Subject: a desktop 3D printer of our own

We run a contract 3D-printing farm with a small metal shop beside it. Our customers keep asking what we print on, so we want to sell a machine ourselves: a desktop printer that melts plastic filament and builds parts layer by layer, for schools, small workshops and design offices. We plan on 60,000 a year.

It should print parts of up to 250 x 210 x 210 mm and 1 kg, moving at up to 200 mm/s. It must take 1.75 mm filament, from stiff grades to rubbery ones. The nozzle must reach 300 °C, and the middle of the print surface at least 100 °C in a 25 °C room. Finished parts should come off without tools. If the mains fails or the filament runs out, the machine must notice, so that the print can be resumed. Jobs come from an SD card or over USB.

It will stand on ordinary benches. With everything that moves, cables included, please stay within 550 mm wide, 700 mm deep and 450 mm high. One person carries it, so 8.5 kg at most.

It runs on 230 V through a standard IEC C14 cord. We already buy an enclosed 24 V, 240 W supply, 50 x 97 x 180 mm, and want it used here. The machine has to pass IEC 62368-1.

Material, bought parts and labour together should stay below 350 euros. There is no money for mould tools, and we expect to revise details every year. Our mills may not cut glass-fibre laminate, because of the dust.

Please tell us what you propose, and where you had to compromise.

# The design

**What the brief asks of the axes**

1. **Loads.** I assume 2 m/s², which reaches 200 mm/s in 10 mm. I estimate the moving bed at 1.2 kg; with a 1 kg print it needs 2.2 × 2 = 4.4 N plus friction. Gantry and head, about 1.3 kg, weigh 13 N. These are light loads. Stiffness, heat and cost decide more than motor force.

**Which part moves**

2. **The bed runs fore and aft; a gantry lifts the head and carries it sideways.**
   - A delta loses on height. To cover a 250 x 210 rectangle its arms must exceed 320 mm, and 210 + 320 = 530 mm is over the 450 limit.
   - A box frame with a lifting bed needs twelve members of about 400 mm, or 4.8 m of profile, all to be squared. Mine needs 0.65 m in four pieces.
   - The price is bench depth, since the bed sweeps out at both ends.

3. **One milled plate is the reference.** The portal, 370 x 370 x 6 in aluminium 6061, carries both Z axes, so its drilled holes set their spacing. It weighs about 0.91 kg. Steel of equal bending stiffness would be 4.2 mm thick and 0.9 kg heavier, which is more than my mass reserve. Four 30 x 30 extrusions and two end plates form the base. The supply stands behind the right upright and braces it. The controller's box stands behind the left one.

**Guiding and driving**

4. **8 mm hardened rods and one type of ball bushing throughout.** Bed and head ride on three bushings each, because three points cannot fight each other. With a centred 1 kg print the right Y rod carries 10.8 N over a 311 mm span and sags 10.8 × 311³ / (48 × 210,000 × 201) = 0.16 mm. A 10 mm rod would sag 0.07 mm, but needs a second bushing size. I keep 8 mm for now; if test prints show the sag, the Y rods must become 10 mm.

5. **Belts for X and Y.** A 16-tooth pulley moves 32 mm a turn, so 200 mm/s is 6.25 turns a second. A 0.4 N·m stepper holds 0.4 / 0.0051 = 78 N at the belt, and I rate it at 45 N. No reducer is needed.

6. **Two leadscrews for Z, each in one piece with its motor's shaft.** The pair is rated at 90 N against 13 N of weight. The screw tops run free, so that the rods alone guide. With 8 mm lead the screws do not lock themselves. Unpowered, with the head at the left end, the left motor must hold about 10 N × 8 / 2π = 13 N·mm by friction and detent.

7. **No limit switches.** The drivers sense a stall against hard stops, which saves switches, leads and labour toward the 350 euros. An inductive probe finds the steel print sheet.

**Pushing rubbery filament into 300 °C**

8. **The feed motor rides on the head.** On the frame it would relieve the head of 280 g, but soft filament would then be pushed through a long tube. Here a 2.2 mm bore guides it to about 3 mm below the point where the gears meet. At 0.22 N·m and 4.25 mm radius the feed pushes with 52 N. Two toothed gears grip the filament. Their spring gives 22 N, and the door's lever makes that 22 × 24.5 / 15.5 = 35 N.

9. **Metal where it is hot.** The PTFE liner ends 10.8 mm inside the heat sink. Below it the filament runs in stainless steel and brass. The break's neck, 3 mm outside and 2 mm inside, passes with 250 K across it 0.016 × 3.9 × 250 / 2.1 = 7.4 W. In aluminium it would pass more than the 40 W heater gives.

**A hot bed on a 240 W supply**

10. **The bed is one circuit board with a 2.93 ohm track.** It takes 24 / 2.93 = 8.2 A cold, and the hot end 1.7 A, together 9.9 of 10 A. A 3 mm aluminium plate would be about 0.14 kg heavier and still need a heater.

11. **A bent sheet releases the print.** The sheet is 0.6 mm spring steel. The mills may not cut laminate, so 24 magnets are glued under the board instead of sunk into it. At about 4.5 N each they hold 108 N.

**Mains and warnings**

12. **The mains has a chamber of its own** in the supply's cover, with a fused inlet, a switch and a partition toward the 24 V terminals. A small board reports mains loss through an optocoupler. An optical sensor watches the filament.
   - The cover, the controller's box and the box's door enclose up to 240 W. Ordinary PETG could feed a fire there, so all three are printed in a V-0 grade.
   - The box's floor closes round the leads; an open one would leave burning drops a gap of 35 x 58 mm. Eight 3 mm holes pass the 24 V leads and the bed's. The leads with plugs lie in notches and slots at the floor's edge, which the door shuts.

13. **The head's and the bed's leads run in a sleeve each** to clamps on the controller's box. A 3 mm nylon rod in each keeps it arched. The X motor's leads have a thinner sleeve without a rod.

**Making 60,000 a year without moulds**

- 35 plastic shapes, 42 pieces a machine: filament printed. Moulding would need 35 tools and fix every detail. Each piece gets a flat face to lie on, and screw holes in ceilings are bridged. Only the supply cover needs supports.
- PETG for most of them, in a V-0 grade for the supply's cover and the controller's box and door; ASA at the bed's leads and ABS for the air duct, which stand more heat.
- Rod seats in the gantry's end blocks: reamed to 7.94 mm after printing.
- Portal, end plates, bed carriage: milled from 6 mm plate, powder coated.
- Extrusions: sawn, tapped, anodised. Rods: cut from ground shafting.
- Heat sink, break, nozzle, bed spacers: turned. Heater block: milled.
- Feed gears: 16MnCr5, cut and case hardened.
- Print sheet: blanked, edges broken, PEI coated.
- Filament liner: cut from PTFE tube. Door spring: coiled from stainless wire. Bed and three further circuit boards: etched laminate.
- Bought: motors, bushings, belts, pulleys, fans, probe, heater, display module, supply, fasteners.

**Putting it together**

1. Bolt the extrusions to the portal, then add feet and end plates.
2. Fit the Y idler and motor, then the bed carriage with its rods; fit and tension the belt.
3. Build the gantry on the bench. Fit the Z brackets and motors, lower the gantry, wind on the nuts, add rods and top brackets.
4. Build the head, fit it to its bushings, clamp the X belt.
5. Add the display, supply, controller and bed. Wire the supply before it goes down into its cover. Thread the 24 V leads and the bed's through the floor of the controller's box before they enter their terminals; the leads with plugs slip in from the door's side.
6. Set the probe, lay on the sheet, calibrate.

For service, the filament door swings open once its spring screw is out, and the controller's door opens with one screw when the bed stands at the front.

**Check against the brief**

| Target | Verdict |
|---|---|
| 250 x 210 x 210 mm | Met in width and depth, with 255 and 215 of travel; the height is 210.2, and with only 0.2 to spare must be measured; if it falls short, the top brackets' stops can lose 1 mm |
| 1 kg print | Carried, with 0.16 mm rod sag when centred and 0.23 mm over the right rod (15.7 N); effect on prints to be tested |
| 200 mm/s | Met by the drives, rated 45 N against 4.4 N plus friction; print quality to be tested |
| Stiff to rubbery 1.75 mm filament | To be tested |
| Nozzle 300 °C | To be tested |
| Bed 100 °C | To be tested; I estimate 121 °C at full power, corners about 3 °C cooler than the middle at 100 |
| Prints off without tools | Met: the sheet lifts off and bends |
| Mains loss, filament end | Both sensed; resuming to be tested |
| SD card, USB | Met |
| 550 x 700 x 450 mm | Rigid parts 430 x 514 x 391; with cable loops about 490 x 600 x 400, to be measured |
| 8.5 kg | Planned at 7 kg, but the parts add up to about 7.8, leaving 0.7; to be weighed |
| 230 V, C14, given supply | Met |
| IEC 62368-1 | Missed until the fire risk at the heater block, below, is removed; then to be tested |
| 350 euros | Not costed: quotes, printing hours and labour are still to be added up; served by printed parts, stall sensing, one driver for both Z motors and the one-piece bed |
| No moulds, no milled laminate | Moulds: met, all plastic shapes are printed. Laminate: open until the four boards' outlines are punched or bought cut; the bed's nine screw holes are still countersunk with a drill, which needs dust extraction |

**Weak spots; all stay open, and the fire risk at the heater block must change before release**

- Cold heaters leave almost nothing for the motors, so the bed must warm up first. The firmware must hold back the hot end and the motors until then.
- The air duct and the head's PETG body come within about 3 mm of the heater block. At 300 °C this needs an early test, and another with the heater stuck on. Both plastics soften far below that and could catch fire, so a thin metal heat shield must stand in that gap; lowering the nozzle to make room would cost print height, of which only 0.2 mm is spare. This need is missed: the model has no shield yet. With the plastic at 70 °C, a sheet halfway across would settle near (300 + 70) / 2 = 185 °C, too hot to be fastened to the plastic. I still have to work out how the heat sink can carry it, and how it clears the heater's leads and the duct's outlets.
- The V-0 filament of the mains cover and the controller's box and door costs more than ordinary PETG. Whether their printed walls, 2 mm thick, keep that grade is for the safety test to show.
- The gantry may sink if a motor's detent is weak, and spoil a print that should resume. Below 13 N·mm of friction and detent, the screws need a 2 mm lead, which locks itself.
- There is no emergency stop; the reset key or the mains switch stops the machine. If the safety assessment finds that too little, a latching stop button must be added.
- There is no spool holder; the spool needs a stand of its own. None is modelled or counted in the sizes above; please tell us whether it must fit within them.
- The farm must deliver 2.5 million pieces a year. Whether it can, and so whether 60,000 machines are possible, we must ask you.

design.py (build123d, millimetres) builds the pieces and their assembly, and ends with product, the parts list, where each made piece names the folder of its shop programs. Its other words: bodies: what moves as one, the first standing still; joins: how the copies of a body hold; joints: a tree, each at 0 in the pose drawn; stops: copies that meet at the end of a range; couples: gears, screws, belts and cables; springs: their two ends; cables: drawn only; order: each copy with the way it comes from, and how far; show: about six seconds of the product at work; carries: the load of its use; yearly: how many are made in a year; spec: the ratings, loads, sizes and flows of such a product; drives: what moves each axis; tools: tool points with their payload; unit: two parts of one bought reducer or screw. Part 1 of 4:

FILE: design.py
"""Cartesian filament printer, 250 x 210 x 210: a bed that runs fore and aft, a gantry on two leadscrews, a direct-drive head."""
import math
from functools import cache

from build123d import *


X, Y, Z = Vector(1, 0, 0), Vector(0, 1, 0), Vector(0, 0, 1)
SIDES = (-1, 1)


def seat(point, way, entry=None):
    """A place whose z points along way and whose x along entry."""
    return Plane(point, x_dir=entry or (Y if abs(way.X) > 0.9 else X), z_dir=way).location


# ---- Standard sizes
M3, M3_CLEAR, M3_PILOT, M3_HEAD = 3, 3.4, 2.5, 6.2
M4, M4_CLEAR = 4, 4.5
M5, M5_CLEAR, M5_CORE = 5, 5.5, 4.2
NUT_AF, NUT_H, SQUARE_NUT_H, LOCKNUT_H, NUT_ROOM, NUT_SLOT = 5.5, 2.4, 1.8, 4, 5.7, 2.2
WASHER_D, WASHER_BORE, WASHER_T = 7, 3.2, 0.5  # ISO 7089 M3
NUT_GRIP, NUT_RIB_D = 5.42, 4  # between the crush ribs of a square nut's slot
LAYER = 0.2
ROD_D, X_ROD_L, Y_ROD_L, Z_ROD_L, ROD_CHAMFER = 8, 370, 330, 320, 0.5
ROD_SEAT, PIN_SEAT = 7.94, 2.97  # reamed after printing
BUSH_D, BUSH_L, BUSH_GROOVE_D, BUSH_GROOVE_W, BUSH_GROOVE_Z = 15, 24, 14.3, 1.1, 8.2  # LM8UU
CLAMP_GAP = 0.4  # left between the halves of a split seat, so that its screws squeeze
MOTOR_W, MOTOR_L, MOTOR_HOLES, MOTOR_THREAD = 42.3, 40, 31, 4.5  # NEMA 17
FRONT_BELL, REAR_BELL, BELL_EAR, STACK_W, STACK_MARKS = 11, 10, 1.5, 41.9, 9
PILOT_D, PILOT_H, SHAFT_D, SHAFT_L, SHAFT_FLAT = 22, 2, 5, 22, 2
MOTOR_CORNERS = [(a * MOTOR_HOLES / 2, b * MOTOR_HOLES / 2) for a in SIDES for b in SIDES]
BELT_W, BELT_PITCH, BELT_BACK, BELT_TOOTH = 6, 2, 0.65, 0.75  # GT2
PULLEY_TEETH, PULLEY_R, PULLEY_D, PULLEY_HUB, PULLEY_FACE = 16, 4.85, 13, 7, 7
IDLER_R, IDLER_FLANGE, IDLER_W, FORK_W = 6, 17, 9, 10
IDLER_DROP = IDLER_R - PULLEY_R  # keeps the clamped run of each belt level
SCREW_D, SCREW_L, SCREW_LEAD = 8, 320, 8  # Tr8, four starts
Z_NUT_D, Z_NUT_FLANGE, Z_NUT_T, Z_NUT_HOLES = 13, 25, 3.5, 19

# ---- Frame
FOOT_H, PLATE_T, CORNER_R = 10, 6, 3.5
EDGE_BREAK = 0.25  # milled round the outline and the windows of each plate, on both faces, and left undrawn
PORTAL_W, PORTAL_H, WINDOW_W, WINDOW_TOP, SILL_H = 370, 370, 270, 330, 40
BEAM, BEAM_HOLES, BEAM_THREAD, BEAM_BORE = 30, 21, 14, 6.8
SLOT_W, SLOT_LIP, SLOT_ROOM, SLOT_DEPTH = 8, 2, 13, 9
FRONT_BEAM_L, REAR_BEAM_L, FRONT_BEAM_X, REAR_BEAM_X = 205, 120, 85, 122
END_PLATE_H, FOOT_INSET = 46, 22
FRONT_Y, REAR_Y = -FRONT_BEAM_L, PLATE_T + REAR_BEAM_L  # inner faces of the end plates
BEAM_CORNERS = [(a * BEAM_HOLES / 2, b * BEAM_HOLES / 2) for a in SIDES for b in SIDES]
FRONT_BOLTS = [(s * FRONT_BEAM_X + a, BEAM / 2 + b) for s in SIDES for a, b in BEAM_CORNERS]
REAR_BOLTS = [(s * REAR_BEAM_X + a, BEAM / 2 + b) for s in SIDES for a, b in BEAM_CORNERS]
LEAD_NOTCH_X = 150
SPARE_THREADS = [(x, 269) for x in (-181, -142)]  # a pair in the left upright, for accessories
LABEL_W, LABEL_H, LABEL_X, LABEL_Z = 36, 72, 154, 294

# ---- Y axis and bed
Y_ROD_X, Y_ROD_Z, HOLDER_T, HOLDER_DROP, HOLDER_PITCH = 85, 52, 10, 8, 10
TIE_W, TIE_T, TIE_R, TIE_Y = 2.5, 1, 5, 7
HOLDER_SCREWS = [seat((s * HOLDER_PITCH / 2, -PLATE_T, -HOLDER_DROP), -Y) for s in SIDES]
HOLDER_NUTS = [seat((s * HOLDER_PITCH / 2, 2, -HOLDER_DROP), Y, X * s) for s in SIDES]
Y_BELT_Z, Y_MOTOR_X, Y_MOTOR_GAP, Y_IDLER_GAP, Y_MOUNT_T = 35, -15, 21.7, 18.5, 6
FORK_HOLES, MOUNT_HOLES = (-14, 14), (-14, 6)
Y_MOTOR_Y, Y_IDLER_Y = REAR_Y - Y_MOTOR_GAP, FRONT_Y + Y_IDLER_GAP
FORK_SCREWS, MOUNT_SCREWS = ([seat((0, -PLATE_T, z), -Y) for z in holes] for holes in (FORK_HOLES, MOUNT_HOLES))
FORK_NUTS, MOUNT_NUTS = ([seat((0, 2.4, z), Y, entry) for entry, z in zip((-X, Z), holes)] for holes in (FORK_HOLES, MOUNT_HOLES))
Y_MOTOR_SCREWS = [seat((-Y_MOTOR_X - Y_MOUNT_T, Y_MOTOR_GAP + s * MOTOR_HOLES / 2, -s * MOTOR_HOLES / 2), -X) for s in SIDES]
Y_AXLE, Y_AXLE_NUT = seat((8.5, Y_IDLER_GAP, -IDLER_DROP), X), seat((-7, Y_IDLER_GAP, -IDLER_DROP), -X)
CARRIAGE_Z, Y_BUSH_Y, U_BOLT_W = 58, 36, 18
Y_BUSHES = [(-Y_ROD_X, -Y_BUSH_Y), (-Y_ROD_X, Y_BUSH_Y), (Y_ROD_X, 0)]
BUSH_WINDOW = 2 * math.sqrt((BUSH_D / 2) ** 2 - (CARRIAGE_Z - Y_ROD_Z) ** 2)
GRID_X, GRID_Y, ANCHOR_Y, ANCHOR_T, ANCHOR_L, ANCHOR_W = 108, 106, 20, 5, 28, 14
DRAW_GAP, DRAW_Z, DRAW_TRAVEL = 4, -11.5, (-2, 3)  # the tensioner slides toward the anchor
DRAW_SCREW, DRAW_NUT = seat((0, -ANCHOR_L / 2, DRAW_Z), -Y), seat((0, ANCHOR_L / 2 - 5, DRAW_Z), Y)
ANCHOR_SCREWS = [seat((0, s * ANCHOR_Y, -ANCHOR_T), -Z) for s in SIDES]
BED_GRID = [(i * GRID_X, j * GRID_Y) for i in (-1, 0, 1) for j in (-1, 0, 1)]
SPACER_D, SPACER_BORE, SPACER_L, COUNTERSINK_D = 6, 3.2, 6, 6.8
BED_W, BED_FRONT, BED_REAR, BED_T, BED_TAB_X, BED_TAB_W, BED_TAB_L = 254, -120, 121, 3.2, -108, 38, 20
SHEET_FRONT, SHEET_REAR, SHEET_T = -126, 115, 0.6
SHEET_BREAK = 0.2  # round both faces, since the sheet is bent by hand
BED_Z = CARRIAGE_Z + PLATE_T + SPACER_L
SHEET_TOP = BED_Z + BED_T + SHEET_T
BED_PINS = [(s * 50, SHEET_REAR + 0.2) for s in SIDES]
BED_CORNER = 8
MAGNET_L, MAGNET_W, MAGNET_T = 20, 10, 4  # no mill here takes laminate, so larger magnets lie under the board and not in pockets; each pulls the sheet with 4.5 N
MAGNETS = [(i * 42 - 105, j * 56 - 84) for i in range(6) for j in range(4)]
BED_CABLE_D, BED_COVER_H, BED_COVER_SCREW_Y, BED_CLIP_T, BED_CLIP_W, BED_CLIP_L, GRIP_RIB = 7, 7.2, 6, 7, 27, 12, 0.6
BED_LEAD_D, BED_PAIR_D, BED_PINCH_Y, BED_SLEEVE_Y, BED_SLEEVE_Z, BED_LIP_L = 2.2, 0.9, 17, 25, 2.2, 6
BED_LANES, BED_ROD_LANE, BED_PAIR_LANE = [(s * 1.15, -1.1) for s in SIDES], (0, 1.4), (0, -2.5)  # in the sleeve
BED_COVER_SCREW, BED_COVER_HOLE, BED_PADS = Pos(0, BED_COVER_SCREW_Y, 2.6), (BED_TAB_X, BED_REAR + BED_COVER_SCREW_Y), [(s * 11, 9) for s in SIDES]
BED_LEADS = [(BED_TAB_X + a, BED_REAR + b) for a, b in BED_PADS]
BED_CLIP_SCREWS = [Pos(s * 8, BED_TAB_L + 7, 3) for s in SIDES]

# ---- Z axis
Z_ROD_X, Z_ROD_Y, ROD_TO_SCREW = 182, -29.3, 17
Z_SCREW_X = Z_ROD_X - ROD_TO_SCREW
Z_MOTOR_Z, Z_BRACKET_T, Z_ROD_FOOT, Z_WALL = 56, 7, 3, 7.5
Z_BOTTOM_HOLES = [(-10, -5), (10, -5), (0, -25)]  # from the motor's axis and face
Z_TOP_HOLES, Z_TOP_T, Z_TOP_STOP = [(-10, -9), (10, -9)], 5, 13
Z_SEAT = 4.6  # plastic under the heads of the bracket screws
Z_CAP_D, Z_CAP_T = 20, 3
Z_MOTOR_SCREWS = [Pos(a, b, 6) for a, b in MOTOR_CORNERS]

# ---- Gantry; its origin lies between the Z rods, halfway between the X rods
X_ROD_Y, X_ROD_PITCH, X_END_H, X_END_T, X_END_IN, SLEEVE_D = 15, 45, 58, 17, 28.5, 21
X_END_FRONT, X_END_BACK = X_ROD_Y - X_END_T / 2, X_ROD_Y + X_END_T / 2
X_MOTOR_OUT, X_MOTOR_SLIDE, X_IDLER_IN, X_BELT_Z, NUT_BOSS_H = 33, 2, 14, -1.5, 12
Z_NUT_TRAPS = (NUT_BOSS_H, 7)  # under the top face: the rear nut lies in the block, the front one in the boss
X_MOTOR_SCREWS = [seat((-X_MOTOR_OUT + a, X_END_BACK - 14, X_BELT_Z + b), -Y) for a, b in MOTOR_CORNERS[1:]]
X_MOTOR_WASHERS = [at * Pos(0, 0, -WASHER_T) for at in X_MOTOR_SCREWS]  # they bridge the slots, deep in the counterbores
X_AXLE = seat((-X_IDLER_IN, X_END_BACK - 1, X_BELT_Z - IDLER_DROP), Y)
X_RETURN_FLOOR = X_BELT_Z - IDLER_DROP - IDLER_R - BELT_TOOTH - BELT_BACK - 0.5  # under the belt's back, where its teeth ride on the smooth idler
X_AXLE_NUT = seat((-X_IDLER_IN, X_END_FRONT + 2, X_BELT_Z - IDLER_DROP), -Y, Z)

# ---- Head; its origin lies on the filament, halfway between the X rods
HEAD_ROD_Y, BODY_T, MOTOR_PLATE_T, COVER_T, BACK_Y, RIDGE_Y = 28, 18, 12, 24, 38, 32.5
SLED_LEFT, SLED_RIGHT, SLED_LOW, HEAD_TOP = -27.5, 24.5, -34, 47
SLED_MID = (SLED_LEFT + SLED_RIGHT) / 2
X_BUSHES = [(SLED_MID - BUSH_L / 2, X_ROD_PITCH / 2), (SLED_MID + BUSH_L / 2, X_ROD_PITCH / 2), (SLED_MID, -X_ROD_PITCH / 2)]
GEAR_MODULE, GEAR_TEETH, GEAR_BACKLASH, GEAR_L, GEAR_FACE, GEAR_D, GEAR_WAIST = 0.5, 17, 0.08, 14, 3.5, 8, 7.2
GROOVE_Z, GROOVE_ROOT, GROOVE_R, GEAR_SET_Z, GEAR_RELIEF, GEAR_ROOM = 3, 7, 1, 6.5, 2, 10.6
FLUTES, FLUTE_D, FLUTE_R, FLUTE_L, BAND_D = 20, 1, 3.7, 4.2, 7.6  # the gaps between the filament teeth are milled from the gear's end, through its nose
GEAR_X, FEED_Z, TIP_Z = GEAR_MODULE * GEAR_TEETH / 2, 26, -54
BODY_LEFT, BODY_RIGHT, BODY_STEP = -GEAR_X - MOTOR_W / 2, -GEAR_X + MOTOR_W / 2, FEED_Z - MOTOR_W / 2
DUCT_LEFT, DUCT_RIGHT, DUCT_LOW, PLATE_LOW = -21.5, 15, -38.5, -4
FEED_HOLES = [(-GEAR_X + a, FEED_Z + b) for a, b in MOTOR_CORNERS]
PIVOT, DOOR_X, DOOR_LOW, DOOR_BELLY, DOOR_Y, PIN_D, PIN_L = FEED_HOLES[3], 5.5, 13.7, 0.8, (-6.6, 14.6), 3, 20
PLATE_SCREWS = [seat((x, 6 - MOTOR_PLATE_T, z), Y) for x, z in FEED_HOLES[1:3]]
LONG_SCREWS = [seat((x, 36 - MOTOR_PLATE_T, z), Y) for x, z in FEED_HOLES[::3]]
COVER_SCREW_X, COVER_SCREW_Z = 10.5, 0.5  # each side of the hot end's neck
COVER_SCREWS = [seat((s * COVER_SCREW_X, -17, COVER_SCREW_Z), -Y) for s in SIDES]
COVER_NUTS = [seat((s * COVER_SCREW_X, 20.4, COVER_SCREW_Z), Y) for s in SIDES]
BACK_HOLES = [(SLED_MID + s * a, b) for a, b in ((8.5, 10), (20, -14.7)) for s in SIDES] + [(SLED_MID, 35.5)]
BACK_SCREWS = [seat((x, BACK_Y - 3.2, z), Y) for x, z in BACK_HOLES]
BACK_NUTS = [seat((x, BODY_T + 4.4, z), -Y) for x, z in BACK_HOLES]
TENSION_Y, TENSION_Z, SPRING_SEAT, SPRING_D, SPRING_WIRE, SPRING_COILS, SPRING_FREE, SPRING_FITTED = 5.5, 17, -7, 5.4, 0.8, 5, 12, 9
TENSION_SCREW, TENSION_NUT = seat((SPRING_SEAT - SPRING_FITTED, TENSION_Y, TENSION_Z), -X), seat((10.5, TENSION_Y, TENSION_Z), X, Y)
FAN_W, FAN_T, FAN_HOLES, FAN_BORE, FAN_Y, FAN_Z = 40, 10, 32, 38, -4, -18.5
FAN_CORNERS = [(a * FAN_HOLES / 2, b * FAN_HOLES / 2) for a in SIDES for b in SIDES]
FAN_SCREWS = [seat((DUCT_LEFT - FAN_T, FAN_Y + a, FAN_Z + b), -X) for a, b in FAN_CORNERS]
BLOWER_R, BLOWER_T, BLOWER_X, BLOWER_Z, BLOWER_MOUTH, BLOWER_DROP, BLOWER_EARS = 24, 15, 16.5, -19.5, 20, 24.5, [(-20, 19.5), (22, -18)]
BLOWER_SCREWS = [seat((BLOWER_X + a, -COVER_T - BLOWER_T, BLOWER_Z + b), -Y) for a, b in BLOWER_EARS]
SHROUD_W, SHROUD_LOW, SHROUD_SCREW = 38, TIP_Z + 1.4, seat((-11.5, -COVER_T - 4, -35.5), -Y)
SHROUD_FRONT, SHROUD_TOP, HORN_Y, HORN_DROP = -COVER_T - BLOWER_T - 2, BLOWER_Z - BLOWER_DROP, -4.3, 2
OUTLETS_AF, OUTLET_SLOPE, SHROUD_WALL, SHROUD_FLOOR = 28, 18, 1.2, 0.8  # its outlets are three sides of a hexagon round the nozzle
PROBE_X, PROBE_Y, PROBE_D, PROBE_L, PROBE_LIFT, PROBE_GRIP = 23, 5, 8, 35, 1, 10
PROBE_SCREW, PROBE_NUT = seat((PROBE_X + 4.7, -3.2, DUCT_LOW + 5), X), seat((PROBE_X - 4.7, -3.2, DUCT_LOW + 5), -X, Z)
SENSOR_X, SENSOR_Y, SENSOR_H, SENSOR_LEAD, SENSOR_SCREW = (-7, 4), (2.6, 6.6), 11, (-4.5, 5.1), seat((-12, 9, HEAD_TOP + 3), Z)
ARM_W, ARM_H, ARM_L, ARM_Z, HEAD_CABLE_D = 12, 10, 42, -38.5, 10
STIFFENER_D, STIFFENER_SEAT, STIFFENER_IN = 3, 2.9, 5  # a nylon rod in each moving sleeve, pushed into a socket at each end
LEAD_BITE, ARM_GROOVES = 0.2, {"hot end": (SLED_MID - 1.6, 1.8), "thermistor": (SLED_MID + 2.6, 0.9)}  # the place of each pair under the arm, and its cores' diameter
SLEEVE_Z, ARM_TIES = ARM_Z + 8, [BACK_Y + ARM_L - 6 - 10 * k for k in range(3)]
ARM_SCREW, ARM_NUT = seat((SLED_MID, HEAD_ROD_Y + CLAMP_GAP, ARM_Z), -Y), seat((SLED_MID, BACK_Y + 3, ARM_Z), Y, Z)

# ---- Hot end, V6 pattern; each piece stands on z = 0
NOZZLE_L, NOZZLE_CONE, NOZZLE_HEX, NOZZLE_AF, ORIFICE, ORIFICE_L, MELT_D, M6, M7 = 12.5, 2, 3, 7, 0.4, 1.2, 2, 6, 7
BLOCK_W, BLOCK_FRONT, BLOCK_REAR, BLOCK_H, BLOCK_LIFT = 16, -8, 15, 11.5, 5.5
HEATER_D, HEATER_L, HEATER_Y, HEATER_Z, BLOCK_SLIT, CLAMP_Y = 6, 20, 6.8, 4.5, 1, 12.1
THERMISTOR_D, THERMISTOR_L, THERMISTOR_Y, THERMISTOR_Z, THERMISTOR_SET_X = 3, 15, -5.5, 4.5, 3
BREAK_LOW, BREAK_NECK, BREAK_NECK_D, BREAK_HIGH, LINER_SEAT = 4.5, 2.1, 3, 14.8, 4
BREAK_THREAD, SPIGOT_D, M7_CORE = 12, 5.7, 6  # the break's plain spigot is screwed home on the flat floor of the sink's core hole
FIN_D, FIN_T, FIN_PITCH, FINS, SINK_CORE, COLLAR_D, NECK_D = 22, 1, 2.5, 11, 10, 16, 12
COLLAR_Z, NECK_Z, NECK_L, SINK_L, SINK_THREAD, SINK_BORE, COLLET_D, COLLET_L = 30, 33, 6, 42.7, 13, 4.2, 7, 5
LINER_D, LINER_BORE, LINER_L, LINER_MOUTH = 4, 1.9, 42.5, 3
SINK_Z = TIP_Z + NOZZLE_L + BREAK_LOW + BREAK_NECK
LINER_Z = SINK_Z + BREAK_HIGH - LINER_SEAT

# ---- Display; its origin is the middle of the face, z toward the user
PANEL_W, PANEL_H, PANEL_D, PANEL_WALL, PANEL_BEVEL, PANEL_TILT, PANEL_Y, PANEL_Z = 153, 64, 20, 1.8, 4, 45, -273, 35
PANEL = Pos(0, PANEL_Y, PANEL_Z) * Rot(PANEL_TILT, 0, 0)
PCB_T, LCD_BOARD_W, LCD_BOARD_H, LCD_BOARD_Z = 1.6, 148, 55, -15
SCREEN_X, SCREEN_Y, SCREEN_W, SCREEN_H = -9, 1.5, 85, 28
MODULE_W, MODULE_H, BEZEL_W, BEZEL_H, BEZEL_T, HEADER_X, HEADER_Y, HEADER_H = 98, 60, 97, 40, 8.5, -22, 27.5, 2.5  # 2004 character module
KNOB_AT, RESET_AT, BEEPER_AT, CARD_X, CARD_Y = (62, 4), (59, -14), (52, 18), -59, 0
ENCODER_H, KNOB_SEAT, TONGUE_L = 20, 5.6, 12
KNOB_BORE, KNOB_GRIP, FINGER_D, FINGER_GAP = 5.92, 2.4, 8.2, 1  # on the 6 mm knurled shaft
LCD_HOLES, RIBBON_PLUGS = [(-69, 19), (70, -22)], [(-13, 4), (13, 4)]
SUPPORT_X, SUPPORT_W, SUPPORT_HOLES = 62, 8.2, (20, 46)
SUPPORT_NUTS = [seat((0, -2.4, z), -Y, X) for z in SUPPORT_HOLES]

# ---- Board box; its origin is its lower outer corner on the portal
BOX_AT, BOX_W, BOX_D, BOX_H, BOX_WALL = (-PORTAL_W / 2, PLATE_T, 64), 44.6, 96, 120, 2
BOX_SCREW_X, HINGE_X, HINGE_Y, BOX_SCREW_Z, HINGE_W, HINGE_PIN = 10, 41.7, 5.5, (12, 108), 10, 5
MAIN_W, MAIN_H, MAIN_X, MAIN_Y, USB_Y = 105, 71, 7, 47.5, -4
MAIN_HOLES = [(a * 48.5, b * 31.5) for a in SIDES for b in SIDES]
MAIN = seat((MAIN_X, MAIN_Y, BOX_H / 2), X, Z)
TERMINAL_X, TERMINAL_PITCH = -47, 7.5
TERMINALS = [(TERMINAL_X, (2.5 - k) * TERMINAL_PITCH) for k in range(6)]  # 24 V in, 24 V in, bed out; plus first
PLUGS = {**{name: (15 * k - 27, 31.5) for k, name in enumerate(("x", "y", "z left", "z right", "feed"))}, "hot end": (-27.5, 0), "ribbon 1": (-15, -19.5), "ribbon 2": (-15, -29.7),
         "bed thermistor": (1.5, -30), "thermistor": (10.5, -30), "probe": (22.5, -30), "sensor": (36.5, -30), "mains loss": (1.5, -21.8), "fan": (12, -21.8), "blower": (23.5, -21.8)}
DOOR_SCREW, DOOR_NUT = seat((BOX_W + BOX_WALL, BOX_D - 5, BOX_H / 2), X), seat((BOX_W - 4, BOX_D - 5, BOX_H / 2), -X, Y)
NECK_X, NECK_OUT, CLIP_PITCH, CLIP_T, HEAD_NECK_Z, BED_NECK_Z, X_LEAD_AT = 20, 12, 18, 8, 90, 32, (8.5, 36)
NECK_SOCKET_X, PLUG_WAY = NECK_X - 8.5, 14
NOTCH_X, NOTCH_W, NOTCHES = 42.8, 3, {"z left": 20, "z right": 25, "y": 30, "mains loss": 64}  # leads with plugs slip into the floor's edge, and the door shuts them in
RIBBON_SLOT_L, RIBBON_SLOT_W, RIBBONS_Y, BED_LOOP_X = 13.2, 1.4, (70.5, 75.5), 32  # a 10-way ribbon is 12.7 wide
X_SLEEVE_D, STRAP_Y, STRAP_W, STRAP_PAD, STRAP_DROP = 6, (19, 83), 10, 4, 8

# ---- Supply
PSU_X, PSU_W, PSU_D, PSU_Z, PSU_H = 135, 50, 97, 95, 180
LID_SCREWS = [seat((0, y, PSU_H - 13), -X) for y in (8, PSU_D - 8)]
PSU_SCREWS, PSU_TERMINALS = [(148, z) for z in (101, 134, 216.5)], [13 + k * 9.3 for k in range(7)]  # plus, minus, plus, minus, earth, neutral, live
HOOD_WALL, HOOD_H, HOOD_FOOT, HOOD_SCREWS_Y, HOOD_SIDE_Y, HOOD_SIDE_Z = 2, 70, 4, (10, 26), (20, 78), 8
STRIP_X, STRIP_Y, STRIP_H, TERMINAL_Z = (6, 22), (8, 74), 13, -8
PARTITION_Y, PARTITION_T = (PSU_TERMINALS[3] + PSU_TERMINALS[4]) / 2, 1.6  # between 24 V and the mains
POWER_D, GRIP_Y, GRIP_L, GRIP_H, GRIP_BED, GRIP_BAR_T = 2.6, 24, 34, 12, 6, 8  # the clamp of the 24 V leads
GRIP_FACE, POWER_HOLES = GRIP_BED + POWER_D + 0.2, [(GRIP_BED + POWER_D / 2 + 0.2, GRIP_Y + (k - 1.5) * 4.5) for k in range(4)]
GRIP_SCREWS = [seat((0, GRIP_Y + s * 13, HOOD_WALL + GRIP_H / 2), -X) for s in SIDES]
DETECTOR, DETECTOR_W, DETECTOR_H, DETECTOR_HOLES = Pos(26, 61, 10), 44, 26, [(-14, 8.5), (17, -8.5)]
DETECTOR_IN, DETECTOR_OUT, DETECTOR_PITCH, DETECTOR_PLUG_H, WELL_W = (16, 4), (-15.5, -4.5), 7.92, 16.5, 11  # its JST VH mains plug on top, its signal plug underneath
DETECTOR_SCREWS = [DETECTOR * Pos(a, b, PCB_T) for a, b in DETECTOR_HOLES]
INLET_W, INLET_H, INLET_Z, ROCKER_W, ROCKER_H, ROCKER_Z = 27, 31, 21, 19, 12.7, 47  # IEC C14 with fuse drawer

# ---- Pose and travel
HEAD_X, BED_Y, GANTRY_Z = 77, -112, 180
NOZZLE_Y = Z_ROD_Y + X_ROD_Y - HEAD_ROD_Y
X_RANGE = [-Z_ROD_X + X_END_IN - SLED_LEFT - HEAD_X, Z_ROD_X - X_END_IN - SLED_RIGHT - HEAD_X]
Y_RANGE = [FRONT_Y + HOLDER_T + Y_BUSH_Y + BUSH_L / 2 - BED_Y, REAR_Y - HOLDER_T - Y_BUSH_Y - BUSH_L / 2 - BED_Y]
Z_RANGE = [SHEET_TOP - GANTRY_Z - TIP_Z, FOOT_H + PORTAL_H - Z_TOP_STOP - X_END_H / 2 - GANTRY_Z]


# ---------------------------------------------------------------- sketches and features

def outline(*corners, r=0):
    """A polygon; a corner's third number, or r, rounds it."""
    with BuildSketch() as sketch:
        add(Face(Wire.make_polygon([c[:2] for c in corners])))
        radii = [c[2] if len(c) > 2 else r for c in corners]
        for radius in set(radii) - {0}:
            fillet([v for v in sketch.vertices() if any(q == radius and math.dist((v.X, v.Y), c[:2]) < 1e-4 for c, q in zip(corners, radii))], radius)
    return sketch.sketch


def circles(d, *centres):
    with BuildSketch() as sketch:
        with Locations(*centres or [(0, 0)]):
            Circle(d / 2)
    return sketch.sketch


def rectangles(w, h, *centres, r=0, bevel=0):
    with BuildSketch() as sketch:
        with Locations(*centres or [(0, 0)]):
            RectangleRounded(w, h, r) if r else Rectangle(w, h)
        if bevel:
            chamfer(sketch.vertices(), bevel)
    return sketch.sketch


def oblong(d, a, b):
    """A slot between two centres."""
    with BuildSketch() as sketch:
        SlotCenterPoint((Vector(a) + Vector(b)) / 2, b, d)
    return sketch.sketch


def hexagon(af, centre=(0, 0)):
    with BuildSketch() as sketch:
        with Locations(centre):
            RegularPolygon(af / 2, 6, major_radius=False)
    return sketch.sketch


def mirrored(half, axis=0):
    """A half outline and its mirror image."""
    return [*half, *[tuple(-v if k == axis else v for k, v in enumerate(c)) for c in reversed(half) if c[axis]]]


def pad(axis, span, sketch, mode=Mode.ADD):
    """Extrudes a sketch along x, y or z; its coordinates are the other two, in their order."""
    low, high = sorted(span)
    plane = {"x": Plane.YZ.offset(low), "y": Plane.XZ.offset(-high), "z": Plane.XY.offset(low)}[axis]
    extrude(plane * sketch, amount=high - low, dir=plane.z_dir, mode=mode)


def cut(axis, span, sketch):
    pad(axis, span, sketch, Mode.SUBTRACT)


def block(x, y, z, mode=Mode.ADD):
    pad("z", z, rectangles(abs(x[1] - x[0]), abs(y[1] - y[0]), (sum(x) / 2, sum(y) / 2)), mode)


def pocket(x, y, z):
    block(x, y, z, Mode.SUBTRACT)


def both(size, middle=0):
    return middle - size / 2, middle + size / 2


def turned(*profile, at=Location(), mode=Mode.ADD):
    """Revolves (radius, z) corners about the z of a place."""
    revolve(at * Plane.XZ.location * outline(*profile), Axis(at.position, at.z_axis.direction), mode=mode)


def sunk(places, sketch, low, high):
    """Cuts a sketch along the z of each place."""
    add([Solid.extrude(at * Pos(0, 0, low) * sketch.face(), at.z_axis.direction * (high - low)) for at in places], mode=Mode.SUBTRACT)


def screw_holes(places, depth, head=0):
    """M3 clearance under each head, and a counterbore above it."""
    sunk(places, circles(M3_CLEAR), -depth, 0)
    if head:
        sunk(places, circles(M3_HEAD), 0, head)


def pilot_holes(places, depth):
    sunk(places, circles(M3_PILOT), -depth, 0)


def nut_slots(places, reach):
    """A square nut slides in along x, and sticks between two crush ribs."""
    ribs = circles(NUT_RIB_D, *[(0, s * (NUT_GRIP + NUT_RIB_D) / 2) for s in SIDES])
    sunk(places, rectangles(reach + NUT_ROOM / 2, NUT_ROOM, ((reach - NUT_ROOM / 2) / 2, 0)) - ribs, 0, NUT_SLOT)


def nut_pockets(places, depth):
    sunk(places, hexagon(NUT_ROOM), 0, depth)


def bridged(places, span=M3_HEAD):
    """A ceiling with a screw hole is printed as two bridges, one across the other."""
    sunk(places, rectangles(M3_CLEAR + 0.1, span), -LAYER, 0)
    sunk(places, rectangles(M3_CLEAR + 0.1, M3_CLEAR + 0.1), -2 * LAYER, -LAYER)


def behind(nuts):
    """The far faces of nut slots."""
    return [at * Pos(0, 0, NUT_SLOT) * Rot(180, 0, 0) for at in nuts]


def teardrop(d, centre, angle):
    """A lying hole with a 45 degree roof toward angle."""
    side, top = d / 2 * math.cos(math.radians(45)), d / 2 + 0.42
    return Pos(*centre) * Rot(0, 0, angle) * (circles(d) + outline(*mirrored([(0, 0), (side, side), (top, 2 * side - top)], 1)))


def lead_in(at, d, size=0.5):
    """Chamfers the mouth of a bore that runs along -z of the place."""
    turned((0, 0), (d / 2 + size, 0), (d / 2, -size), (0, -size), at=at, mode=Mode.SUBTRACT)


def stiffener_socket(at, depth=STIFFENER_IN):
    sunk([at], circles(STIFFENER_SEAT), -depth, 0)
    lead_in(at, STIFFENER_SEAT, 0.3)


def flush_screws(places):
    """Cross-recessed heads that lie level with the case of a bought unit."""
    sunk(places, circles(6) - circles(5.2), -0.8, 0)
    sunk(places, rectangles(3, 0.8) + rectangles(0.8, 3), -1.2, 0)


def vents(a, b, columns, rows):
    return rectangles(18, 3, *[(a + (i - (columns - 1) / 2) * 22, b + (j - (rows - 1) / 2) * 6) for i in range(columns) for j in range(rows)])


# ---------------------------------------------------------------- frame

def portal_threads():
    """M3 holes for the Z brackets, the board box, its hinges and accessories."""
    brackets = [(s * Z_SCREW_X + a, Z_MOTOR_Z - FOOT_H + b) for s in SIDES for a, b in Z_BOTTOM_HOLES]
    brackets += [(s * Z_SCREW_X + a, PORTAL_H + b) for s in SIDES for a, b in Z_TOP_HOLES]
    return brackets + SPARE_THREADS + [(BOX_AT[0] + x, BOX_AT[2] - FOOT_H + z) for x in (BOX_SCREW_X, HINGE_X) for z in BOX_SCREW_Z]


def holder_holes(middle):
    return [(s * Y_ROD_X + t * HOLDER_PITCH / 2, Y_ROD_Z - HOLDER_DROP - FOOT_H) for s in SIDES for t in SIDES] + [(0, Y_BELT_Z - FOOT_H + z) for z in middle]


@cache
def make_portal():
    w, inner, n = PORTAL_W / 2, WINDOW_W / 2, LEAD_NOTCH_X
    with BuildPart() as part:
        pad("y", (0, PLATE_T), outline(*mirrored([(n - 9, 0), (n - 5, 5), (n + 5, 5), (n + 9, 0), (w - 5, 0), (w, 5), (w, PORTAL_H - 4), (w - 4, PORTAL_H)]), r=CORNER_R))
        # The sill dips for the belt and under each Y rod.
        sill = [(8, 14), (28, SILL_H), (Y_ROD_X - 21, SILL_H), (Y_ROD_X - 12, BEAM), (Y_ROD_X + 12, BEAM), (Y_ROD_X + 21, SILL_H), (inner - 8, SILL_H), (inner, SILL_H + 8)]
        cut("y", (0, PLATE_T), outline(*mirrored([*sill, (inner, WINDOW_TOP, 6)]), r=CORNER_R))
        cut("y", (0, PLATE_T), circles(M5_CLEAR, *FRONT_BOLTS, *REAR_BOLTS))
        cut("y", (0, PLATE_T), circles(M4_CLEAR, *[(x, z - FOOT_H) for x, z in PSU_SCREWS]))
        cut("y", (0, PLATE_T), circles(M3, *portal_threads()))
    return part.part


@cache
def make_front_plate():
    w = FRONT_BEAM_X + BEAM / 2 + 1
    with BuildPart() as part:
        pad("y", (0, PLATE_T), outline(*mirrored([(46, 4), (52, 0), (w, 0), (w, END_PLATE_H - 10), (w - 10, END_PLATE_H)]), r=CORNER_R))
        cut("y", (0, PLATE_T), circles(M5_CLEAR, *FRONT_BOLTS))
        cut("y", (0, PLATE_T), circles(M3_CLEAR, *holder_holes(FORK_HOLES), *[(s * SUPPORT_X, z - FOOT_H) for s in SIDES for z in SUPPORT_HOLES]))
    return part.part


@cache
def make_rear_plate():
    w, step = REAR_BEAM_X + BEAM / 2 + 1, Y_ROD_X + 12
    with BuildPart() as part:
        pad("y", (0, PLATE_T), outline(*mirrored([(76, 4), (82, 0), (w, 0), (w, BEAM + 1), (step + 12, BEAM + 1), (step, END_PLATE_H)]), r=CORNER_R))
        cut("y", (0, PLATE_T), circles(M5_CLEAR, *REAR_BOLTS))
        cut("y", (0, PLATE_T), circles(M3_CLEAR, *holder_holes(MOUNT_HOLES)))
    return part.part


def beam_outline():
    """30 x 30 profile with four 8 mm slots."""
    h, lip, floor = BEAM / 2, BEAM / 2 - SLOT_LIP, BEAM / 2 - SLOT_DEPTH
    half = [(h - 1, h), (SLOT_W / 2, h), (SLOT_W / 2, lip), (SLOT_ROOM / 2, lip), (SLOT_ROOM / 2, floor + 3), (SLOT_ROOM / 2 - 3, floor)]
    side, corners = mirrored(half), []
    for _ in range(4):
        corners += side
        side = [(-b, a) for a, b in side]
    return corners


def beam(length):
    with BuildPart() as part:
        pad("z", (0, length), outline(*beam_outline()))
        cut("z", (0, length), circles(BEAM_BORE))
        cut("z", (0, length), circles(M5_CORE, *BEAM_CORNERS))
        for span in ((0, BEAM_THREAD), (length - BEAM_THREAD, length)):
            cut("z", span, circles(M5, *BEAM_CORNERS))
    return part.part


@cache
def make_long_beam():
    return beam(FRONT_BEAM_L)


@cache
def make_short_beam():
    return beam(REAR_BEAM_L)


def rod(length):
    with BuildPart() as part:
        pad("z", both(length), circles(ROD_D))
        chamfer(part.edges().filter_by(GeomType.CIRCLE), ROD_CHAMFER)
    return part.part


@cache
def make_x_rod():
    return rod(X_ROD_L)


@cache
def make_y_rod():
    return rod(Y_ROD_L)


@cache
def make_z_rod():
    return rod(Z_ROD_L)


# ---------------------------------------------------------------- Y axis and bed

@cache
def make_y_rod_holder():
    """Origin on the rod's axis at the end plate; a cable tie runs through the curved channel."""
    low, tie = FOOT_H + BEAM - Y_ROD_Z + 0.1, (0, ROD_D / 2 - TIE_R)
    with BuildPart() as part:
        pad("y", (0, HOLDER_T), outline(*mirrored([(12, low), (13, low + 1), (13, -3), (8, 2)])))
        cut("y", (0, HOLDER_T), circles(ROD_D))
        pocket(both(ROD_D), (0, HOLDER_T), (0, ROD_D))
        cut("y", both(TIE_W + 0.3, TIE_Y), circles(2 * (TIE_R + TIE_T + 0.4), tie) - circles(2 * TIE_R, tie))
        pocket(both(26), both(TIE_W + 0.3, TIE_Y), (-0.5, ROD_D))
        screw_holes(HOLDER_SCREWS, PLATE_T + HOLDER_T)
        nut_slots(HOLDER_NUTS, 9)
        bridged(behind(HOLDER_NUTS), NUT_ROOM)
    return part.part


@cache
def make_y_motor_holder():
    """Origin on the rear plate at the belt; y points into the frame."""
    face, h, gap = -Y_MOTOR_X, MOTOR_W / 2, Y_MOTOR_GAP
    with BuildPart() as part:
        pad("x", (face - Y_MOUNT_T, face), outline((0, -h), (gap + h - 3, -h), (gap + h, 3 - h), (gap + h, -13), (gap + 16, -8), (gap + 8, -8), (gap - 8, 8), (gap - 8, 17), (gap - 12, h), (0, h)))
        cut("x", (0, face), circles(PILOT_D + 0.6, (gap, 0)))
        pad("x", (-7, face - Y_MOUNT_T), outline((0, -h + 2), (8, -h + 2), (8, 11), (0, 11)))
        pad("z", (-h + 2, -h + 5), outline((face - Y_MOUNT_T, 8), (face - Y_MOUNT_T, 30), (-7, 8)))
        screw_holes(Y_MOTOR_SCREWS, Y_MOUNT_T, 20)
        sunk(MOUNT_SCREWS, circles(M3_CLEAR + 0.1), -PLATE_T - 7, 0)  # these holes are printed lying, and sag
        nut_slots(MOUNT_NUTS, 8)
    return part.part


@cache
def make_y_idler_fork():
    """Origin on the front plate at the belt."""
    reach = Y_IDLER_GAP + 7
    with BuildPart() as part:
        pad("x", both(23), outline(*mirrored([(0, 19), (8, 19), (reach - 4, 7), (reach, 3)], 1)))
        pocket(both(FORK_W), (Y_IDLER_GAP - IDLER_FLANGE / 2 - 1, reach), both(40))
        screw_holes([Y_AXLE], 23, 4)
        nut_pockets([Y_AXLE_NUT], 5)
        screw_holes(FORK_SCREWS, PLATE_T + 7)
        nut_slots(FORK_NUTS, 12)
        bridged(behind(FORK_NUTS), NUT_ROOM)
    return part.part


@cache
def make_y_carriage():
    """A lattice of 45 degree arms that ends in the nine bed screws."""
    tip, round_ = 8.5, 5.5
    arm = [(GRID_X + tip, GRID_Y, round_), (GRID_X, GRID_Y + tip, round_), (64.5, 71), (43, 71)]
    half = [(GRID_X + tip, 0, 6), (75, 41), (75, 64.5), *mirrored([*arm, (0, GRID_Y + tip, 6)]), (-88, 77.5), (-88, 66), (-100, 54), (-100, 17), (-GRID_X - tip, 0, 6)]
    with BuildPart() as part:
        pad("z", (0, PLATE_T), outline(*mirrored(half, 1), r=CORNER_R))
        for s in SIDES:
            cut("z", (0, PLATE_T), outline(*mirrored([(18, s * 28), (36, s * 46), (36, s * 62), (0, s * 98)]), r=CORNER_R))
        cut("z", (0, PLATE_T), outline(*mirrored([(17, 8.5), (44, 35.5), (61, 35.5), (71, 25.5)], 1), r=CORNER_R))
        cut("z", (0, PLATE_T), outline(*mirrored([(-17, 8.5), (-44, 35.5), (-57, 35.5), (-79, 9)], 1), r=CORNER_R))
        for x, y in Y_BUSHES:
            cut("z", (0, PLATE_T), rectangles(BUSH_WINDOW, BUSH_L - 4, (x, y)) + rectangles(17, 5, *[(x, y + s * (BUSH_L / 2 - 2.4)) for s in SIDES], r=2.2))
            cut("z", (0, PLATE_T), circles(M3_CLEAR, *[(x + s * U_BOLT_W / 2, y) for s in SIDES]))
        cut("z", (0, PLATE_T), circles(M3, *BED_GRID, *[(0, s * ANCHOR_Y) for s in SIDES]))
    return part.part


def belt_grip(span, z):
    """A slot that takes one or both ends of a belt whose pulley stands at z; GT2 teeth rise from its floor."""
    low, high = z + PULLEY_R - BELT_TOOTH - 0.03, z + PULLEY_R + BELT_BACK + 0.03
    tooth = ((-0.6, 0), (-0.35, 0.6), (0.35, 0.6), (0.6, 0))
    teeth = [(span[0] + (k + 0.5) * BELT_PITCH + u, low + h) for k in range(round((span[1] - span[0]) / BELT_PITCH)) for u, h in tooth]
    return outline((span[0], high), (span[0], low), *teeth, (span[1], low), (span[1], high))


def belt_holder(side, foot):
    """Takes one end of the Y belt by six teeth; origin on the carriage's underside, side is 1 at the rear."""
    level, inner, outer, mouth = Y_BELT_Z - CARRIAGE_Z, DRAW_GAP / 2, ANCHOR_L / 2, ANCHOR_W / 2
    span, slot = sorted((side * inner, side * outer)), level + PULLEY_R
    pad("x", both(ANCHOR_W), outline(*[(side * y, z) for y, z in ((inner, 0), (foot, 0), (foot, -ANCHOR_T), (outer, -ANCHOR_T), (outer, level + 2), (outer - 2, level), (inner, level))]))
    cut("x", (-BELT_W / 2 - 0.2, mouth), belt_grip(span, level))
    cut("y", span, outline((mouth, slot - 1.6), (mouth, slot + 1.6), (mouth - 3, slot)))  # lead-in
    screw_holes([DRAW_SCREW], ANCHOR_L)


@cache
def make_y_belt_anchor():
    with BuildPart() as part:
        belt_holder(1, ANCHOR_Y + 5)
        screw_holes(ANCHOR_SCREWS[1:], ANCHOR_T)
        nut_pockets([DRAW_NUT], 5)
    return part.part


@cache
def make_y_belt_tensioner():
    """The draw screw pulls it toward the anchor, 15 N of tension a turn; the screw in its slotted foot then locks it."""
    ends = [-ANCHOR_Y - shift for shift in DRAW_TRAVEL]
    with BuildPart() as part:
        belt_holder(-1, ANCHOR_Y + DRAW_TRAVEL[1] + 5)
        cut("z", (-ANCHOR_T, 0), oblong(M3_CLEAR, *[(0, y) for y in ends]))
    return part.part


@cache
def make_bed_spacer():
    with BuildPart() as part:
        pad("z", (0, SPACER_L), circles(SPACER_D) - circles(SPACER_BORE))
    return part.part


def bed_outline():
    w, tab, c = BED_W / 2, BED_TAB_X + BED_TAB_W / 2, BED_CORNER
    return [(c - w, BED_FRONT), (w - c, BED_FRONT), (w, BED_FRONT + c), (w, BED_REAR - 4), (w - 4, BED_REAR), (tab + 4, BED_REAR), (tab, BED_REAR + 4),
            (tab, BED_REAR + BED_TAB_L), (-w, BED_REAR + BED_TAB_L), (-w, BED_FRONT + c)]


@cache
def make_heated_bed():
    """One board, with the 2.93 ohm track under its mask and a bright tinned plane underneath."""
    with BuildPart() as part:
        pad("z", (0, BED_T), outline(*bed_outline()))
        cut("z", (0, BED_T), circles(M3_CLEAR, *BED_GRID, BED_COVER_HOLE))
        cut("z", (0, BED_T), circles(PIN_D - 0.05, *BED_PINS))
        cut("z", (0, BED_T), circles(2.15, *BED_LEADS))
        for x, y in BED_GRID:
            lead_in(Pos(x, y, BED_T), M3_CLEAR, (COUNTERSINK_D - M3_CLEAR) / 2)
    return part.part


def sheet_outline():
    """Two notches in the rear edge find the pins."""
    x = BED_PINS[1][0]
    return mirrored([(BED_W / 2, SHEET_FRONT, 4), (BED_W / 2, SHEET_REAR, 4), (x + 4, SHEET_REAR, 1), (x, SHEET_REAR - 1.8, 2), (x - 4, SHEET_REAR, 1)])


@cache
def make_print_sheet():
    with BuildPart() as part:
        pad("z", (0, SHEET_T), outline(*sheet_outline()))
        chamfer(part.faces().filter_by(Plane.XY).edges(), SHEET_BREAK)
    return part.part


@cache
def make_bed_cable_cover():
    """Origin on top of the bed, at the root of its tab. A rib pinches both heater leads against the tab, behind their solder joints."""
    w, neck, end, room = BED_TAB_W / 2, BED_CLIP_W / 2, BED_TAB_L + BED_CLIP_L, BED_COVER_H - 2
    with BuildPart() as part:
        pad("z", (0, BED_COVER_H), outline(*mirrored([(w - 2, 0), (w, 2), (w, BED_TAB_L - 2), (neck, BED_TAB_L + 3.5), (neck, end)])))
        chamfer(part.edges().group_by(Axis.Z)[-1], 1.2)
        pocket(both(BED_TAB_W - 6), (2, BED_PINCH_Y - 3), (0, room))
        pad("z", (0, room), circles(9, (0, BED_COVER_SCREW_Y)))
        for pad_at, (lane, _) in zip(BED_PADS, BED_LANES):
            cut("z", (0, BED_LEAD_D + 0.4), oblong(BED_LEAD_D + 0.8, pad_at, (lane, BED_SLEEVE_Y + 1)))
        block(both(BED_TAB_W - 6), both(2, BED_PINCH_Y), (BED_LEAD_D - 2 * LEAD_BITE, room))
        cut("y", (BED_SLEEVE_Y - 1, end), circles(BED_CABLE_D, (0, BED_SLEEVE_Z)) + rectangles(BED_CABLE_D, BED_SLEEVE_Z, (0, BED_SLEEVE_Z / 2)))
        block(both(BED_CABLE_D), both(2, end - 3), (BED_SLEEVE_Z + BED_CABLE_D / 2 - GRIP_RIB, BED_COVER_H))  # bites the sleeve
        stiffener_socket(seat((0, BED_SLEEVE_Y - 1, BED_SLEEVE_Z + BED_ROD_LANE[1]), Y), STIFFENER_IN + 3)
        screw_holes([BED_COVER_SCREW, *BED_CLIP_SCREWS], 3, BED_COVER_H)
        bridged([BED_COVER_SCREW, *BED_CLIP_SCREWS])
    return part.part


@cache
def make_bed_cable_clip():
    """Its lip hooks under the tab: it holds the cover down, and pinches the thermistor's leads, which then rise into the sleeve."""
    end, floor, low = BED_TAB_L + BED_CLIP_L, -BED_T - BED_PAIR_D + LEAD_BITE, BED_SLEEVE_Z - BED_CABLE_D / 2
    with BuildPart() as part:
        pad("x", both(BED_CLIP_W), outline((BED_TAB_L - BED_LIP_L, -BED_CLIP_T), (end, -BED_CLIP_T), (end, 0), (BED_TAB_L, 0), (BED_TAB_L, -BED_T), (BED_TAB_L - BED_LIP_L, -BED_T)))
        chamfer(part.edges().filter_by(Axis.Y).group_by(Axis.Z)[0], 1)
        cut("y", (BED_SLEEVE_Y - 1, end), circles(BED_CABLE_D, (0, BED_SLEEVE_Z)))
        block(both(BED_CABLE_D), both(2, end - 3), (low - 1, low + GRIP_RIB))  # bites the sleeve
        cut("x", both(2 * BED_PAIR_D + 0.2), outline((BED_TAB_L - BED_LIP_L, floor), (BED_TAB_L + 1.5, floor), (BED_SLEEVE_Y + 1, low), (BED_SLEEVE_Y + 1, 0), (BED_TAB_L - BED_LIP_L, 0)))
        pilot_holes(BED_CLIP_SCREWS, BED_CLIP_T + 3)
    return part.part


# ---------------------------------------------------------------- Z axis

def bracket_screws(holes):
    return [seat((a, -Z_ROD_Y - Z_SEAT, b), -Y) for a, b in holes]


def z_bottom(side):
    """Origin on the motor's face; side is 1 on the right."""
    outer, inner, back, front = side * 25, side * -27.5, -Z_ROD_Y, -21.5
    with BuildPart() as part:
        pad("z", (0, Z_BRACKET_T), outline((outer, back), (inner, back), (inner, front + 4), (inner + side * 4, front), (outer - side * 4, front), (outer, front + 4)))
        chamfer(part.edges().group_by(Axis.Z)[-1].sort_by(Axis.Y)[:-1], 1)
        pad("y", (back - Z_WALL, back), outline(*mirrored([(23, 0), (23, -14), (7, -30)])))
        for span in ((outer, side * 21.5), (inner, side * -22)):
            pad("x", span, outline((back, 0), (back, -14), (back - 12, -14), (back - 30, 0)))
        cut("z", (0, Z_BRACKET_T), circles(PILOT_D + 0.4))
        lead_in(seat((0, 0, 0), -Z), PILOT_D + 0.4)
        cut("z", (Z_ROD_FOOT, Z_BRACKET_T), circles(ROD_D + 0.1, (side * ROD_TO_SCREW, 0)))
        lead_in(Pos(side * ROD_TO_SCREW, 0, Z_BRACKET_T), ROD_D + 0.1)
        screw_holes(Z_MOTOR_SCREWS, 6, 2)
        bridged(Z_MOTOR_SCREWS)
        screw_holes(bracket_screws(Z_BOTTOM_HOLES), Z_SEAT, Z_WALL - Z_SEAT)
    return part.part


@cache
def make_z_bottom_left():
    return z_bottom(-1)


@cache
def make_z_bottom_right():
    return z_bottom(1)


def z_top(side):
    """Origin over the leadscrew, level with the portal's top."""
    back, rod_at = -Z_ROD_Y, (side * ROD_TO_SCREW, 0)
    hand = lambda corners: [(side * a, b) for a, b in corners]
    with BuildPart() as part:
        pad("z", (-Z_TOP_T, 0), outline(*hand([(-20, back), (19, back), (25, back - 6), (25, -4), (20, -9), (-4, -9), (-8.5, -4.5), (-8.5, 6), (-1.5, 10), (-1.5, 18), (-7, back - 8), (-14, back - 8), (-20, back - 2)])))
        pad("z", (-Z_TOP_STOP, -Z_TOP_T), outline(*hand([(-20, back), (19, back), (25, back - 6), (25, back - 8), (-14, back - 8), (-20, back - 2)])))
        pad("z", (-16, -Z_TOP_STOP), outline(*hand([(-17, back), (17, back), (17, back - 3.6), (-17, back - 3.6)])))
        pad("x", (side * 21.5, side * 25), outline((back - 8, -Z_TOP_T), (back - 8, -12), (back - 26, -Z_TOP_T)))
        pad("z", (-6, -Z_TOP_T), circles(13, rod_at))
        cut("z", (-Z_TOP_T, 0), Pos(side * 10, 12.5) * Rot(0, 0, 30) * hexagon(13.5))
        cut("z", (-6, -1), circles(ROD_D + 0.1, rod_at))
        lead_in(seat((*rod_at, -6), -Z), ROD_D + 0.1)
        cut("z", (-Z_TOP_T, -2), circles(SCREW_D + 3))
        screw_holes(bracket_screws(Z_TOP_HOLES), Z_SEAT, 8 - Z_SEAT)
    return part.part

@cache
def make_z_top_left():
    return z_top(-1)


@cache
def make_z_top_right():
    return z_top(1)


@cache
def make_z_screw_cap():
    with BuildPart() as part:
        turned((SCREW_D / 2 - 0.02, 0), (Z_CAP_D / 2, 0), (Z_CAP_D / 2, 1.4), (SCREW_D / 2 + 2, Z_CAP_T), (SCREW_D / 2 - 0.02, Z_CAP_T))
    return part.part


# ---------------------------------------------------------------- gantry

def z_nut_screws(inward):
    """The flange holes stand at 45 degrees, one in front and one toward the rod."""
    step = Z_NUT_HOLES / 2 * math.cos(math.radians(45))
    return [Pos(inward * (ROD_TO_SCREW + s * step), -s * step, X_END_H / 2 + Z_NUT_T) for s in SIDES]


def z_nut_nuts(inward):
    return [seat((at.position.X, at.position.Y, X_END_H / 2 - depth), -Z, Vector(inward, -1, 0).normalized()) for at, depth in zip(z_nut_screws(inward), Z_NUT_TRAPS)]


def x_end_body(inward):
    """What both end blocks share; origin on the Z rod."""
    top, screw = X_END_H / 2, (inward * ROD_TO_SCREW, 0)
    block((-inward * SLEEVE_D / 2, inward * X_END_IN), (X_END_FRONT, X_END_BACK), both(X_END_H))
    pad("z", both(X_END_H), circles(SLEEVE_D))
    block(both(SLEEVE_D), (0, X_END_FRONT), both(X_END_H))
    pad("z", (top - NUT_BOSS_H, top), circles(Z_NUT_FLANGE, screw))
    pad("y", (-4, 2), outline((inward * 9, top - NUT_BOSS_H), (inward * 12.4, top - NUT_BOSS_H), (inward * 12.4, top - NUT_BOSS_H - 1), (inward * 9, top - NUT_BOSS_H - 8)))
    pad("x", (inward * 23.8, inward * 26.2), outline((0, top - NUT_BOSS_H), (X_END_FRONT, top - NUT_BOSS_H), (X_END_FRONT, top - NUT_BOSS_H - 9)))


def relief_slit(inward):
    """Through the block, beside the sleeve: it keeps the print from warping."""
    return rectangles(1, 26, (inward * (SLEEVE_D / 2 + 1), X_BELT_Z))


def x_end_holes(inward, tunnel):
    top, screw = X_END_H / 2, (inward * ROD_TO_SCREW, 0)
    cut("z", both(X_END_H), circles(BUSH_D - 1))
    for s in SIDES:
        mouth, r, ring = seat((0, 0, s * top), Z * s), BUSH_D / 2, BUSH_GROOVE_Z - BUSH_L / 2
        # A ring snaps into the bushing's circlip groove.
        turned((0, 0), (r, 0), (r, ring + 0.5), (r - 0.3, ring + 0.2), (r - 0.3, ring - 0.4), (r, ring - 0.5), (r, -BUSH_L), (0, -BUSH_L), at=mouth, mode=Mode.SUBTRACT)
        lead_in(mouth, BUSH_D)
        lead_in(seat((0, 0, s * (top - BUSH_L)), Z * s), BUSH_D - 1, 0.4)
        cut("x", (inward * (Z_ROD_X - X_ROD_L / 2), inward * X_END_IN), teardrop(ROD_SEAT, (X_ROD_Y, s * X_ROD_PITCH / 2), -90))
        lead_in(seat((inward * X_END_IN, X_ROD_Y, s * X_ROD_PITCH / 2), X * inward), ROD_SEAT)
    cut("z", both(X_END_H), Rot(0, 0, inward * 25) * rectangles(1, 6, (0, -SLEEVE_D / 2 + 1)))  # the slit lets the sleeve spring
    cut("x", both(2 * X_END_IN + 60), rectangles(FORK_W, tunnel, (X_ROD_Y, X_BELT_Z), bevel=3.5))
    cut("z", (top - NUT_BOSS_H, top), circles(Z_NUT_D + 0.4, screw))
    screw_holes(z_nut_screws(inward), 19)
    nut_slots(z_nut_nuts(inward), 8)
    sunk(z_nut_nuts(inward)[1:], rectangles(2, NUT_ROOM, (-NUT_ROOM / 2, 0)), 0, NUT_SLOT)  # the front slot runs into the bore, where the Z nut is its stop
    bridged(behind(z_nut_nuts(inward)), NUT_ROOM)


@cache
def make_x_end_motor():
    top, centre = X_END_H / 2, (-X_MOTOR_OUT, X_BELT_Z)
    with BuildPart() as part:
        x_end_body(1)
        pad("y", (X_END_FRONT, X_END_BACK), outline((-10, top), (-45, top), (-55, top - 10), (-55, 8.5), (-34, 8.5), (-34, -12), (-22, -24), (-10, -24)))
        cut("y", (X_END_FRONT, X_END_BACK), Pos(*centre) * hexagon(28))
        pocket((-55, -X_MOTOR_OUT + 8.5), (X_END_FRONT, X_END_BACK), (-top, X_BELT_Z))
        x_end_holes(1, 24)
        cut("y", (X_END_FRONT, X_END_BACK), relief_slit(1))
        for d, span in ((M3_CLEAR + 0.2, (-14, 0)), (WASHER_D + 0.4, (-WASHER_T, X_END_T - 14))):  # the motor slides to tension the belt
            sunk(X_MOTOR_SCREWS, circles(d, *[(s * X_MOTOR_SLIDE / 2, 0) for s in SIDES]) + rectangles(X_MOTOR_SLIDE, d), *span)
    return part.part


@cache
def make_x_end_idler():
    with BuildPart() as part:
        x_end_body(-1)
        x_end_holes(-1, 28)
        cut("y", (X_END_FRONT, X_END_BACK), relief_slit(-1) - rectangles(12, 12, (X_AXLE.position.X, X_AXLE.position.Z)))
        screw_holes([X_AXLE], X_END_T, 1)
        nut_pockets([X_AXLE_NUT], 5)
    return part.part


# ---------------------------------------------------------------- head

def bushing_seats():
    for s, count in zip(SIDES, (1, 2)):
        cut("x", both(count * BUSH_L + 0.2, SLED_MID), circles(BUSH_D, (HEAD_ROD_Y, s * X_ROD_PITCH / 2)))
    cut("x", (SLED_LEFT, SLED_RIGHT), circles(ROD_D + 1.6, *[(HEAD_ROD_Y, s * X_ROD_PITCH / 2) for s in SIDES]))
    for s, edge in zip(SIDES, (SLED_LEFT, SLED_RIGHT)):  # ways for the leads
        cut("z", (6.6, 13.6), outline((edge, BODY_T), (edge - s * 4, BODY_T), (edge - s * 4, RIDGE_Y), (edge - s * 9, BACK_Y), (edge, BACK_Y)))
